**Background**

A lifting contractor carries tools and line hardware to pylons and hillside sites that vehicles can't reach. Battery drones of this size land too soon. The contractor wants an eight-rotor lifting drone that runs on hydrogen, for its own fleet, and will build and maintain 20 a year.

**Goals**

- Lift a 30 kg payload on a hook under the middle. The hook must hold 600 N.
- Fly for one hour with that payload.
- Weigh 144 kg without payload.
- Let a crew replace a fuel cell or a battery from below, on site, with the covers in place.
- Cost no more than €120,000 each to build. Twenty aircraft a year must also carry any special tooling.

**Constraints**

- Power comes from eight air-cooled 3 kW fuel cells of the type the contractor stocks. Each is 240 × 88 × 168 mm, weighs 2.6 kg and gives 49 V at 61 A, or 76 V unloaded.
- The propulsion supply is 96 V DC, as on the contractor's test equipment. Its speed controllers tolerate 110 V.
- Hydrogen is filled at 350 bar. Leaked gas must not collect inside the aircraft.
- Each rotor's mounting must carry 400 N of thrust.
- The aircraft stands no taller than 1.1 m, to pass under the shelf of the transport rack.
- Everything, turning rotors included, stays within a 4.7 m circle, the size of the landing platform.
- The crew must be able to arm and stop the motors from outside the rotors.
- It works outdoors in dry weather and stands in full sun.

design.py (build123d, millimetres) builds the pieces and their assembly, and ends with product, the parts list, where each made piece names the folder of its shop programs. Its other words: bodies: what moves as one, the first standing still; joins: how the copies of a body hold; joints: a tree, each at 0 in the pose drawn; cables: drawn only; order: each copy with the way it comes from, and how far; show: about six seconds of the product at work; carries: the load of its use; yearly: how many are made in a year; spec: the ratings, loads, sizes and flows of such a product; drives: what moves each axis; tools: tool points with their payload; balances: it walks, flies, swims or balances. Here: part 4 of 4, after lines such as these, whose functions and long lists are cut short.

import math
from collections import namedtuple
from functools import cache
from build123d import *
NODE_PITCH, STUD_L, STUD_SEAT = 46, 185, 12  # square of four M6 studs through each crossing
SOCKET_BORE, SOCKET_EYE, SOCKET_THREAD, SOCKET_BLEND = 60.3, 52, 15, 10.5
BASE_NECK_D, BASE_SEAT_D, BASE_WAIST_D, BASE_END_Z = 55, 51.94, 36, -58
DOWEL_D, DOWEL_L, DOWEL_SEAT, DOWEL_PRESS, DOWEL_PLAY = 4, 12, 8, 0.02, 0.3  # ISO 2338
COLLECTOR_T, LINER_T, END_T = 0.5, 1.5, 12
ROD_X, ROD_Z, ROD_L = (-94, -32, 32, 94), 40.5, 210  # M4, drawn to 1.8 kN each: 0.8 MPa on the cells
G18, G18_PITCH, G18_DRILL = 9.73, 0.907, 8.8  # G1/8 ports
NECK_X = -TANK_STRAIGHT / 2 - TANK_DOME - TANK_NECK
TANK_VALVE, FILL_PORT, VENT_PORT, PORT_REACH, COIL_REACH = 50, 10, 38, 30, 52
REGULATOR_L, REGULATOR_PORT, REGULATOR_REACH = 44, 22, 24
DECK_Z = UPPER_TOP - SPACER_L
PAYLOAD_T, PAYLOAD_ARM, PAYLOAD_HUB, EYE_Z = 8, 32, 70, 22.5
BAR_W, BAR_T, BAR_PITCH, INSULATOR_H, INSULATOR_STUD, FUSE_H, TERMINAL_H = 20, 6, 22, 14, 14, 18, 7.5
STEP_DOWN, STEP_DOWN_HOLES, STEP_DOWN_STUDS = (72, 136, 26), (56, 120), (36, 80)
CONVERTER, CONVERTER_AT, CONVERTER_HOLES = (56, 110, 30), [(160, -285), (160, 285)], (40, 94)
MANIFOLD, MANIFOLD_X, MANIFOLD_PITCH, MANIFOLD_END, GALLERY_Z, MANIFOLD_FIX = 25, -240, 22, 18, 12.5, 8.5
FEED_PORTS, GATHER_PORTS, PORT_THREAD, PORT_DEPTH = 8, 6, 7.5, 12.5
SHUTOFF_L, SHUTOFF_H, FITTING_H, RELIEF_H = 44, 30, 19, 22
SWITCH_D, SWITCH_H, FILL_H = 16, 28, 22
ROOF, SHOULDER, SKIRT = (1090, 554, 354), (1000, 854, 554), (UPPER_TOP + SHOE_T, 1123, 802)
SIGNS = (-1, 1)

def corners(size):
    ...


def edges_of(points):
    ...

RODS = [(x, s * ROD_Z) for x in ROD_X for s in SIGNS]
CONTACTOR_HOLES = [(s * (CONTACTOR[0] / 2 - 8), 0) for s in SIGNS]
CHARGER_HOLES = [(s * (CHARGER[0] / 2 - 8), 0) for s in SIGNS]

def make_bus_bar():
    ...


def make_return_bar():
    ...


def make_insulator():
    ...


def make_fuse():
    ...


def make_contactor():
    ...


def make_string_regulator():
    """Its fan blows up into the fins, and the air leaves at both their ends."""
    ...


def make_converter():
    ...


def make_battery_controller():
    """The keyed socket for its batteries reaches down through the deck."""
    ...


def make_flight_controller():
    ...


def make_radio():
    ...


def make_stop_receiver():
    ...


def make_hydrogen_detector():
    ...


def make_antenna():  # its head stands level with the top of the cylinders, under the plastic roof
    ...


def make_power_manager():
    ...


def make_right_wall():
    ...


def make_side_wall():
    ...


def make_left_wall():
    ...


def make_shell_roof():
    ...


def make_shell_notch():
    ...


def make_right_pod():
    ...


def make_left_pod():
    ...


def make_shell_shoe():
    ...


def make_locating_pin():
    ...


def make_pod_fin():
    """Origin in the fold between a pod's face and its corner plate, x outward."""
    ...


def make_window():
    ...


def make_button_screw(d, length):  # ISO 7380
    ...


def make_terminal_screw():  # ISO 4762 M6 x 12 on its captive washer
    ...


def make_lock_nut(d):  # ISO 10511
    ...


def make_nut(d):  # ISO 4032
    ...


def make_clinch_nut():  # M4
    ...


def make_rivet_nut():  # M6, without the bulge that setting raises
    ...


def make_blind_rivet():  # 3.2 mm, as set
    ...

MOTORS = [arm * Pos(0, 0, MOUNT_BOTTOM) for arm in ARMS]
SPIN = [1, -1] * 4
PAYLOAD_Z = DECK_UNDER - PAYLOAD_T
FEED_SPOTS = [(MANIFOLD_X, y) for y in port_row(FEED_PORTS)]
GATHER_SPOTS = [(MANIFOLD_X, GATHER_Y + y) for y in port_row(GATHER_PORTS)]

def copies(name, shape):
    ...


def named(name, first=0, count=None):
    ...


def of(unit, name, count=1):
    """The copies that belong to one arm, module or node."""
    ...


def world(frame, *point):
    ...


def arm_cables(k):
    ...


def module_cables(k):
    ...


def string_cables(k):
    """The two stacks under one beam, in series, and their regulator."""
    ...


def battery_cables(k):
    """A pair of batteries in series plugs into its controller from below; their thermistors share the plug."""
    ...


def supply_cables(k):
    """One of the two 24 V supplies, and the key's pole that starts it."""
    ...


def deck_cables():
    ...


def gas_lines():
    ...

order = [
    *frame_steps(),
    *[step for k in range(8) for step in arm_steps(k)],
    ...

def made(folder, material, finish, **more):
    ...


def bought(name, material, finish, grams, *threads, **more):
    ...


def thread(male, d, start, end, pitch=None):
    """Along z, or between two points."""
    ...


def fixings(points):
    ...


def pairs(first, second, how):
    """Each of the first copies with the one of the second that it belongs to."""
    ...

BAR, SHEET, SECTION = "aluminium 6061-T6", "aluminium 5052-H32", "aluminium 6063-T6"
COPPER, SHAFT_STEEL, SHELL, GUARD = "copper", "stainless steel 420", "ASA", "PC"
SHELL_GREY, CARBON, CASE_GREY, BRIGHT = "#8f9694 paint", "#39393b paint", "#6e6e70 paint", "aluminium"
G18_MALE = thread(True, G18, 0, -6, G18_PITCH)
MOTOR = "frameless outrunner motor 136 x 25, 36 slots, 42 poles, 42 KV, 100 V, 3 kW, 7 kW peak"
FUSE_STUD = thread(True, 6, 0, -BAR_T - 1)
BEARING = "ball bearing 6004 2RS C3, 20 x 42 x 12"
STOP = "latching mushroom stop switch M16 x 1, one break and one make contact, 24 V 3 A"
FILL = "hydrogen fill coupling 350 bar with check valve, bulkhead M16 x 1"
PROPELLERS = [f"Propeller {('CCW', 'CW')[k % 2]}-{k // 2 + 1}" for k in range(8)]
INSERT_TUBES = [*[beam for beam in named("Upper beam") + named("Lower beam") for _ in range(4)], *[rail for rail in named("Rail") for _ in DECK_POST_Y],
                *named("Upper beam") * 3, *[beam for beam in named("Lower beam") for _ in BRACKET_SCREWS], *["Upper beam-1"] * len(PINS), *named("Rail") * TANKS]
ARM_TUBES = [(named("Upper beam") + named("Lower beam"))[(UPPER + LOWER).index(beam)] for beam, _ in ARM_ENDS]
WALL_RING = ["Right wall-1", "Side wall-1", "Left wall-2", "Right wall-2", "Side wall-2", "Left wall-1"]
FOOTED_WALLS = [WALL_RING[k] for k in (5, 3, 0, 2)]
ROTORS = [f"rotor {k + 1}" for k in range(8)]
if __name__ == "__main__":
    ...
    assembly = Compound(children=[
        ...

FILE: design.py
        *copies("Holder screw", make_button_screw(4, 8)),  # Holder screw
        *copies("Clinch nut", make_clinch_nut()),  # Clinch nut
        *copies("Guide pin", make_locating_pin()),  # Guide pin
        *copies("Guide nut", make_nut(6)),  # Guide nut
        *copies("Battery controller", make_battery_controller()),  # Battery controller
        *copies("Insulator", make_insulator()),  # Insulator
        *copies("Bar nut", make_lock_nut(5)),  # Bar nut
        *copies("Bus bar", make_bus_bar()),  # Bus bar
        *copies("Return bar", make_return_bar()),  # Return bar
        *copies("Arm fuse", make_fuse()),  # Arm fuse
        *copies("Battery fuse", make_fuse()),  # Battery fuse
        *copies("Converter fuse", make_fuse()),  # Converter fuse
        *copies("Terminal screw", make_terminal_screw()),  # Terminal screw
        *copies("Contactor", make_contactor()),  # Contactor
        *copies("String regulator", make_string_regulator()),  # String regulator
        *copies("Converter", make_converter()),  # Converter
        *copies("Unit screw", make_button_screw(4, 8)),  # Unit screw
        *copies("Flight controller", make_flight_controller()),  # Flight controller
        *copies("Radio", make_radio()),  # Radio
        *copies("Stop receiver", make_stop_receiver()),  # Stop receiver
        *copies("Power manager", make_power_manager()),  # Power manager
        *copies("Antenna", make_antenna()),  # Antenna
        *copies("Locating pin", make_locating_pin()),  # Locating pin
        *copies("Hydrogen detector", make_hydrogen_detector()),  # Hydrogen detector
        *copies("Right wall", make_right_wall()),  # Right wall
        *copies("Side wall", make_side_wall()),  # Side wall
        *copies("Left wall", make_left_wall()),  # Left wall
        *copies("Shell roof", make_shell_roof()),  # Shell roof
        *copies("Shell notch", make_shell_notch()),  # Shell notch
        *copies("Right pod", make_right_pod()),  # Right pod
        *copies("Left pod", make_left_pod()),  # Left pod
        *copies("Pod fin", make_pod_fin()),  # Pod fin
        *copies("Pod rivet", make_blind_rivet()),  # Pod rivet
        *copies("Window", make_window()),  # Window
        *copies("Rivet nut", make_rivet_nut()),  # Rivet nut
        *copies("Shell shoe", make_shell_shoe()),  # Shell shoe
    ])

product = {
    "name": "Eight-rotor hydrogen fuel cell lifting drone",
    "yearly": 20,
    "pieces": {
        "Upper beam": made("upper_beam", SECTION, CARBON),
        "Lower beam": made("lower_beam", SECTION, CARBON),
        "Rail": made("rail", SECTION, CARBON),
        "Leg": made("leg", BAR, CARBON),
        "Crossing plate": made("crossing_plate", BAR, BRIGHT),
        "Node sleeve": made("node_sleeve", BAR, BRIGHT),
        "Beam sleeve": made("beam_sleeve", BAR, BRIGHT),
        "Beam insert": made("beam_insert", BAR, BRIGHT),
        "Cross post": made("cross_post", BAR, BRIGHT),
        "Mount post": made("mount_post", BAR, BRIGHT),
        "Node cheek": made("node_cheek", BAR, BRIGHT),
        "Leg socket": made("leg_socket", BAR, BRIGHT, threads=[thread(False, 6, (x, y, 0), (x, y, -SOCKET_THREAD)) for x, y in corners((NODE_PITCH, NODE_PITCH))]),
        "Motor mount": made("motor_mount", SECTION, BRIGHT),
        "Phase bush": made("phase_bush", "silicone", "black rubber"),
        "Mount cap": made("mount_cap", BAR, BRIGHT),
        "Upper clamp": made("upper_clamp", BAR, BRIGHT),
        "Lower clamp": made("lower_clamp", BAR, BRIGHT),
        "Motor base": made("motor_base", BAR, BRIGHT),
        "Bell": made("bell", BAR, BRIGHT),
        "Motor shaft": made("motor_shaft", SHAFT_STEEL, "stainless steel"),
        "Propeller plate": made("propeller_plate", BAR, BRIGHT),
        "Hanger": made("hanger", BAR, BRIGHT),
        "Hanger post": made("hanger_post", BAR, BRIGHT),
        "Collector": made("collector", COPPER, "gold"),
        "Stack liner": made("stack_liner", "PET", "white plastic"),
        "Lead plate": made("lead_plate", SHEET, BRIGHT),
        "Stack guard": made("stack_guard", GUARD, "#6e6e70 plastic"),
        "Foam strip": made("foam_strip", "foam", "black foam"),
        "Purge plate": made("purge_plate", BAR, CASE_GREY, threads=[thread(False, 4, (x, y, 0), (x, y, END_T)) for x, y in RODS]),
        "Inlet plate": made("inlet_plate", BAR, CASE_GREY),
        "Plenum": made("plenum", SHEET, "black paint"),
        "Tray": made("tray", SHEET, CASE_GREY),
        "Fan cowl": made("fan_cowl", SHEET, CASE_GREY),
        "Stack controller": made("stack_controller", "FR4", "green plastic"),
        "Saddle": made("saddle", "ASA", "black plastic"),
        "Feed manifold": made("feed_manifold", BAR, BRIGHT),
        "Gather manifold": made("gather_manifold", BAR, BRIGHT),
        "Deck": made("deck", SHEET, CARBON),
        "Deck spacer": made("deck_spacer", BAR, BRIGHT),
        "Payload plate": made("payload_plate", BAR, BRIGHT),
        "Battery holder": made("battery_holder", SHEET, BRIGHT),
        "Bus bar": made("bus_bar", COPPER, "orange paint"),
        "Return bar": made("return_bar", COPPER, "orange paint"),
        "Control bracket": made("control_bracket", SHEET, CARBON),
        "Power manager": made("power_manager", "FR4", "green plastic"),
        "Right wall": made("right_wall", SHELL, SHELL_GREY),
        "Side wall": made("side_wall", SHELL, SHELL_GREY),
        "Left wall": made("left_wall", SHELL, SHELL_GREY),
        "Shell roof": made("shell_roof", SHELL, SHELL_GREY),
        "Shell notch": made("shell_notch", SHELL, SHELL_GREY),
        "Right pod": made("right_pod", SHELL, SHELL_GREY),
        "Left pod": made("left_pod", SHELL, SHELL_GREY),
        "Pod fin": made("pod_fin", "PA12", SHELL_GREY),
        "Shell shoe": made("shell_shoe", SHEET, BRIGHT),
        "Window": made("window", "acrylic", "#4a4646 plastic"),
        "Stator": bought(MOTOR, "electrical steel", "copper", 1050),
        "Magnet ring": bought(MOTOR, "steel", "nickel", 440),
        "Bearing inner ring": bought(BEARING, "bearing steel", "bright steel", 22),
        "Bearing outer ring": bought(BEARING, "bearing steel", "bright steel", 47),
        "Wave washer": bought("wave spring washer for bearing 6004, 41.6 x 35 x 0.5, 75 N", "spring steel", "bright steel", 1.6, flexible=True),
        "Dowel": {"bought": f"ISO2338 {DOWEL_D}x{DOWEL_L}"},
        "Circlip": bought("shaft circlip DIN 471 20 x 1.2, groove 19 x 1.3", "spring steel", "blackened spring steel", 1.3),
        "Hub circlip": bought("shaft circlip DIN 471 16 x 1, groove 15.2 x 1.1", "spring steel", "blackened spring steel", 0.8),
        "Propeller CCW": bought("carbon propeller 47 x 20 inch, anticlockwise", "carbon fibre", "#3b3b3d plastic", 380),
        "Propeller CW": bought("carbon propeller 47 x 20 inch, clockwise", "carbon fibre", "#3b3b3d plastic", 380),
        "Speed controller": bought("brushless speed controller 24S, 110 V, 80 A, 120 A peak, braking cut back above 104 V, PWM input with telemetry, potted", "aluminium", "#262628 paint", 600),
        "Cell pack": bought("open-cathode fuel cell pack, 80 cells, 49 V 61 A 3 kW, with thermistor", "graphite", "#1c1c1e plastic", 2600),
        "Header seal": {"bought": "ORING 9.5x2.5"},
        "Port seal": bought("O-ring 69 x 2.5, EPDM 70", "rubber EPDM", "black rubber", 1.3),
        "Disc springs": bought("six conical spring washers DIN 6796 M4, stacked in series, 1.8 kN at 0.7 mm", "spring steel", "blackened spring steel", 2.3),
        "Cable lug": bought("tubular cable lug 16 mm2, M5, tinned", "copper", "tin", 6),
        "Terminal cover": bought("clip-on terminal cover for a 16 mm2 lug, soft", "silicone rubber", "black rubber", 3.5),
        "Stack valve": bought("hydrogen solenoid valve 2/2, G1/8 and push-in port for 6 mm tube, 24 V 2 W, closed at rest", "stainless steel", "#48484a paint", 48, G18_MALE),
        "Purge valve": bought("hydrogen solenoid valve 2/2, G1/8 and push-in side port for 4 mm tube, 24 V 2 W, closed at rest", "stainless steel", "#48484a paint", 47, G18_MALE),
        "Pressure sensor": bought("hydrogen pressure sensor 0 to 2.5 bar, G1/8, 5 V", "stainless steel", "stainless steel", 22, G18_MALE),
        "Fan": bought("axial fan 92 x 92 x 38, 24 V 25 W, 240 m3/h, 650 Pa", "PBT", "black plastic", 190),
        "Cylinder": bought("hydrogen cylinder 13 L, 350 bar, carbon on a liner, 225 x 545, filled with 312 g", "carbon fibre", "#2c2c2e plastic", 6210, thread(False, 18, -NECK_X, -NECK_X - 25, 1.5)),
        "Tank valve": bought("hydrogen tank valve 350 bar, M18 x 1.5: solenoid 24 V 4 W closed at rest, hand valve, excess-flow valve, fill check valve, piped thermal relief, transducer 5 V",
                             "aluminium", "aluminium", 260, thread(True, 18, 0, -22, 1.5), thread(False, 18, TANK_VALVE, TANK_VALVE - 25, 1.5)),
        "Regulator": bought("hydrogen regulator 350 to 0.8 bar, M18 x 1.5, outlet G1/8", "aluminium", "aluminium", 190, thread(True, 18, 0, -22, 1.5),
                            thread(False, G18, (-REGULATOR_REACH, 0, REGULATOR_PORT), (PORT_THREAD - REGULATOR_REACH, 0, REGULATOR_PORT), G18_PITCH)),
        "Saddle pad": bought("self-adhesive rubber strip 34 x 2, EPDM, 150 long", "rubber EPDM", "black rubber", 12),
        "Strap": bought("cam buckle strap 25 x 900, 2.5 kN, drawn to 300 N", "fabric", "black fabric", 50, flexible=True),
        "Shut-off valve": bought("hydrogen shut-off solenoid valve 2/2, G1/8, 24 V 6 W, closed at rest", "stainless steel", "stainless steel", 140,
                                 *[thread(True, G18, (0, s * SHUTOFF_L / 2, 0), (0, s * (SHUTOFF_L / 2 + 6), 0), G18_PITCH) for s in SIGNS]),
        "Push fitting": bought("push-in pneumatic fitting G1/8, 6 mm tube, straight, 10 bar", "brass", "nickel", 14, G18_MALE),
        "Relief valve": bought("relief valve 1 bar, G1/8, outlet for 6 mm tube", "brass", "brass", 22, G18_MALE),
        "Port plug": bought("screw plug G1/8 with sealing ring", "brass", "nickel", 6, G18_MALE),
        "Fill coupling": bought(FILL, "stainless steel", "stainless steel", 65, thread(True, SWITCH_D, 0, 12, 1)),
        "Fill nut": bought("bulkhead nut M16 x 1", "stainless steel", "stainless steel", 9, thread(False, SWITCH_D, 0, 5, 1)),
        "Stop button": bought(STOP, "PA6", "red plastic", 16, thread(True, SWITCH_D, 0, 10, 1)),
        "Key switch": bought("key switch M16 x 1, two make contacts, 24 V 3 A", "PA6", "black plastic", 18, thread(True, SWITCH_D, 0, 10, 1)),
        "Panel nut": bought("panel nut M16 x 1", "PA6", "grey plastic", 1.5, thread(False, SWITCH_D, 0, 4, 1)),
        "Battery": bought("lithium battery 12S 44.4 V 6 Ah 45 C in a hard case, with protection board and thermistor", "ABS", "#27457a plastic", 1600),
        "Battery controller": bought("battery controller 24S: isolator, ideal diode 200 A, charger limited to 12 A, two thermistor inputs, CAN", "aluminium", "black paint", 350, *fixings(CHARGER_HOLES)),
        **{name: bought("tapered locating pin 8 x 15 with M6 stud", "stainless steel", "stainless steel", 6.5, thread(True, 6, 0, -12)) for name in ("Locating pin", "Guide pin")},
        "Insulator": bought("standoff insulator 14 mm, M4 socket, M5 stud", "polyester", "red plastic", 9, thread(True, 5, INSULATOR_H, INSULATOR_H + INSULATOR_STUD), *fixings([(0, 0)])),
        "Arm fuse": bought("stud fuse 125 V DC 80 A, M6", "ceramic", "white plastic", 12, FUSE_STUD),
        "Battery fuse": bought("stud fuse 125 V DC 200 A, M6", "ceramic", "white plastic", 12, FUSE_STUD),
        "Converter fuse": bought("stud fuse 125 V DC 10 A, M6", "ceramic", "white plastic", 12, FUSE_STUD),
        "Contactor": bought("sealed latching DC contactor 350 A 450 V with precharge, self-cutting close and open coils 24 V 1 A", "plastic", "black plastic", 380, *fixings(CONTACTOR_HOLES)),
        "String regulator": bought("fuel cell step-down regulator 160 V to 96 V, 65 A, 98 %, reverse blocking, with fuse, heat sink, its own fan and CAN", "aluminium", "black paint", 650, *fixings(corners(STEP_DOWN_HOLES))),
        "Converter": bought("DC-DC converter 100 V to 24 V, 15 A 360 W, current sharing through an ideal diode, separate 1 A output, remote on, potted", "aluminium", "aluminium", 380, *fixings(corners(CONVERTER_HOLES))),
        "Flight controller": bought("flight controller with two 24 V inputs, 3 W, three damped inertial units, barometer, eight motor outputs, CAN", "aluminium", "orange paint", 130),
        "Radio": bought("command and telemetry radio 5 V 4 W, handset with arming key", "aluminium", "black paint", 70),
        "Stop receiver": bought("radio stop receiver 24 V 1 W, relay closes on command only, built-in antenna, with two-button hand transmitter", "plastic", "red plastic", 45),
        "Antenna": bought("satellite and radio antenna with compass, on a 300 mm mast, M6", "plastic", "white plastic", 85, thread(True, 6, 0, -18)),
        "Hydrogen detector": bought("hydrogen detector 0 to 4 %, 5 V 0.3 W", "plastic", "yellow plastic", 20),
        "Payload eye": bought("eye bolt DIN580 M10, 230 kg, steel C15E, zinc-plated", "steel", "zinc steel", 110, thread(True, 10, 0, -17)),
        "Foot": bought("rubber tube foot for tube dia. 60 x 1.2", "rubber", "#303032 rubber", 60),
        "Grommet": bought("push-in rubber grommet for a 25 mm hole, 25 x 19, 1.5 mm panel", "rubber", "black rubber", 2.5),
        "Lead grommet": bought("push-in rubber grommet for a 14 mm hole, 14 x 10, 1 mm panel", "rubber", "black rubber", 0.4),
        "Plug grommet": bought("push-in rubber grommet for a 16 mm hole, 16 x 12, 1 mm panel", "rubber", "black rubber", 0.5),
        "Power grommet": bought("push-in rubber grommet for a 10 mm hole, 10 x 7, 1 mm panel", "rubber", "black rubber", 0.3),
        "Pod rivet": bought("closed-end blind rivet 3.2 x 8, aluminium, grip 1.5 to 3.5", "aluminium", "aluminium", 0.35, set=True),
        "Rivet nut": bought("blind rivet nut M6, flat head, sheet 0.5-3, steel", "zinc steel", "zinc steel", 4.3, thread(False, 6, -7.5, -14)),
        "Washer": bought("large or penny washer ISO7093 M6, 18 x 1.6, zinc steel", "mild steel", "zinc steel", 2.79),
        "Node stud": {"bought": f"ROD M6x{STUD_L}"},
        "Node nut": {"bought": "ISO4032 M6"},
        "Guide nut": {"bought": "ISO4032 M6"},
        "Long bolt": {"bought": "ISO4762 M6x100"},
        "Payload bolt": {"bought": "ISO4762 M6x110"},
        "Socket screw": {"bought": "ISO4762 M4x16"},
        "Clamp screw": {"bought": "ISO4762 M4x55"},
        "Propeller screw": {"bought": "ISO4762 M5x40"},
        "Fan screw": {"bought": "ISO4762 M4x45"},
        "Cheek screw": {"bought": "ISO7380 M5x12"},
        "Mount screw": {"bought": "ISO7380 M5x12"},
        "Tray screw": {"bought": "ISO7380 M5x12"},
        "Post screw": {"bought": "ISO7380 M5x16"},
        "Tab screw": {"bought": "ISO7380 M5x10"},
        "Terminal screw": bought("socket cap screw M6 x 12 with captive conical spring washer", "zinc steel", "zinc steel", 6.5, thread(True, 6, 0, TERMINAL_H - 18)),
        "Bracket screw": {"bought": "ISO7380 M6x20"},
        "Hanger screw": {"bought": "ISO7380 M6x20"},
        "Saddle screw": {"bought": "ISO7380 M6x20"},
        "Plenum screw": {"bought": "ISO7380 M4x8"},
        "Unit screw": {"bought": "ISO7380 M4x8"},
        "Holder screw": {"bought": "ISO7380 M4x8"},
        "Board screw": {"bought": "ISO7380 M3x6"},
        "Motor screw": {"bought": "ISO10642 M5x16"},
        "Rod nut": {"bought": "ISO10511 M4"},
        "Bar nut": {"bought": "ISO7040 M5"},
        "Tab nut": {"bought": "ISO7040 M5"},
        "Fan nut": {"bought": "ISO10511 M4"},
        "Eye nut": {"bought": "ISO4032 M10"},
        "Tie rod": {"bought": f"ROD M4x{ROD_L}"},
        "Standoff": {"bought": "STANDOFF M3x6"},
        "Clinch nut": {"bought": "CLINCH M4"},
    },
    "bodies": {"frame": ["Lower beam-1"], **{rotor: [PROPELLERS[k], *of(k, "Bearing inner ring", 2), *of(k, "Propeller screw", 4), *[of(k, name)[0] for name in ("Bell", "Magnet ring", "Motor shaft", "Circlip", "Hub circlip", "Dowel", "Propeller plate")]] for k, rotor in enumerate(ROTORS)}},
    "joins": [
        *pairs(named("Stator"), named("Motor base"), "glue"), *pairs(named("Magnet ring"), named("Bell"), "glue"), *pairs(named("Motor shaft"), named("Bell"), "press"),
        *pairs(named("Bearing inner ring"), named("Motor shaft"), "press"), *pairs(named("Dowel"), named("Bell"), "press"),
        *pairs(named("Bearing outer ring")[1::2], named("Motor base"), "glue"),  # retaining compound on the lower ring; the upper one floats
        *pairs(named("Circlip"), named("Motor shaft"), "snap"), *pairs(named("Hub circlip"), named("Motor shaft"), "snap"),
        *pairs(named("Mount cap"), named("Motor mount"), "glue"), *pairs(named("Phase bush"), named("Motor mount"), "press"),
        *pairs(named("Leg"), named("Leg socket"), "clamp"), *pairs(named("Foot"), named("Leg"), "press"),
        *pairs(named("Beam insert"), INSERT_TUBES, "glue"), *pairs(named("Cross post"), named("Upper beam"), "glue"), *pairs(named("Mount post"), ARM_TUBES, "glue"),  # epoxy keeps them from turning with their screws
        *pairs(named("Stack guard"), named("Purge plate"), "glue"), *pairs(named("Stack guard"), named("Inlet plate"), "glue"),  # transfer tape
        *pairs(named("Terminal cover"), named("Cable lug"), "snap"),
        *pairs(named("Standoff", 0, 32), named("Plenum"), "press"), *pairs(named("Standoff", 32), ["Deck-1"], "press"),
        *pairs(named("Clinch nut"), ["Deck-1"], "press"),
        *pairs(["Flight controller-1", "Radio-1", "Stop receiver-1"], ["Deck-1"], "glue"),  # on mounting tape, which isn't drawn
        *pairs(named("Foam strip", 0, 16), named("Plenum"), "glue"), *pairs(named("Foam strip", 16), ["Deck-1"], "glue"), *pairs(named("Saddle pad"), named("Saddle"), "glue"),  # self-adhesive
        *pairs(named("Strap"), named("Cylinder"), "tie"),  # cinched through a buckle
        *[[a, b, "glue"] for a, b in edges_of(WALL_RING)], ["Shell notch-1", "Right wall-1", "glue"],  # methacrylate on 18 mm laps
        *pairs(WALL_RING + ["Shell notch-1", "Hydrogen detector-1"], ["Shell roof-1"], "glue"),
        *pairs(named("Window"), named("Side wall"), "glue"), *pairs(named("Pod fin"), named("Right pod") + named("Left pod"), "glue"),
        *pairs(named("Right pod"), named("Right wall"), "glue"), *pairs(named("Left pod"), named("Left wall"), "glue"),
        *pairs(named("Rivet nut"), FOOTED_WALLS, "crimp"), *pairs(named("Shell shoe"), FOOTED_WALLS, "glue"),
    ],
    "joints": [{"name": rotor, "type": "hinge", "on": "frame", "moves": rotor, "at": list(world(motor, 0, 0, BASE_END_Z)), "axis": [0, 0, 1]} for rotor, motor in zip(ROTORS, MOTORS)],
    "drives": [{"joint": rotor, "by": of(k, "Stator") + of(k, "Magnet ring"), "rated": 13, "peak": 22, "speed": 18000, "brake": False} for k, rotor in enumerate(ROTORS)],
    "tools": [{"on": "Payload eye-1", "at": [0, 0, PAYLOAD_Z - EYE_Z], "payload_kg": 30}],
    "carries": [{"on": ["Payload eye-1"], "newtons": 300}],
    "balances": True,
    # Source bar, 96 V (86 V on the batteries alone): four strings of two stacks, 98 V at 61 A and 152 V unloaded, on 16 mm2 with touch-proof plugs beside each tray, each through its fan-cooled regulator;
    #   two strings of two batteries, 21 mm2, each through its controller (200 A out, 12 A or 2 C in, isolated with the key off) and a 200 A fuse.
    # Motor bar, 250 A, 640 A for seconds: from the source bar through the latching contactor, 50 mm2. An 80 A fuse and 10 mm2 leads go to each speed controller, and three
    #   phases from it to its stator. Commutation is sensorless and braking electric; each controller has its own signal lead from the flight controller.
    #   Regulators and ideal diodes take no current back, so the controllers brake only while the bar is under 104 V; above that the air slows the propellers.
    # 24 V, 21 A: each pole of the key starts one battery controller and one converter. The two converters share the power manager, which feeds the eight stack controllers
    #   (2.4 A each), the gas valves and the stop receiver; on one alone the fans slow down. Each also feeds one input of the flight controller (with radio and antennas) from a separate output.
    # Each antenna has a lead to the flight controller, for satellites and compass, and a coaxial lead to the radio.
    # The contactor needs no power to stay closed, so no reset or lost supply stops the motors. It closes only on a radio command, given from outside the rotors. It opens when
    #   a stop button is pressed, when the stop receiver's relay closes, or when power manager and flight controller both ask for it (the radio's stop). A stop button also breaks the feed of all six gas valves.
    # Each stack controller drives two fans, the inlet and the purge valve, and reads the stack's pressure, voltage and temperature. They, the regulators, the battery
    #   controllers and the flight controller share a 125 kbit/s CAN star, terminated at the power manager, with a TVS array at each socket of both boards.
    # 5 V, fused at 0.2 A: from the power manager to the hydrogen detector, the line pressure sensor and the five tank valves' transducers.
    # Hydrogen: fill coupling, check valves, five cylinders, their tank valves and regulators, gather manifold, shut-off valve, feed manifold, inlet valves, stacks, purge valves.
    #   The purge is thinned in the fans' air; the thermal reliefs and the relief valve are piped out from under the shell.
    "cables": [*[c for k in range(8) for c in arm_cables(k) + module_cables(k)], *[c for k in range(4) for c in string_cables(k)],
               *[c for k in range(2) for c in battery_cables(k) + supply_cables(k)], *deck_cables(), *gas_lines()],
    "order": order,
    "show": [
        {"move": {rotor: spin * turn for rotor, spin, turn in zip(ROTORS, SPIN, turns * 4)}, "seconds": seconds, "steady": True}
        for turns, seconds in (((180, 180), 1), ((1440, 1440), 2), ((3060, 2340), 2), ((3240, 2520), 1))],
    "spec": {"grams": 144000, "size": [None, None, ROOF[0]], "volts": 96, "watts": 24000, "run_hours": 1,
             "flows": [{"of": "hydrogen", "bar": 0.8, "bore": 4, **{mouth: [*spots[0], DECK_Z + MANIFOLD + FITTING_H - 2] for mouth, spots in (("in", GATHER_SPOTS), ("out", FEED_SPOTS))}}],
             "loads": [{"on": "Payload eye-1", "newtons": 600, "way": [0, 0, -1]}, *[{"on": name, "newtons": 400, "way": [0, 0, 1]} for name in ("Motor mount-1", "Motor mount-3")]]},
}
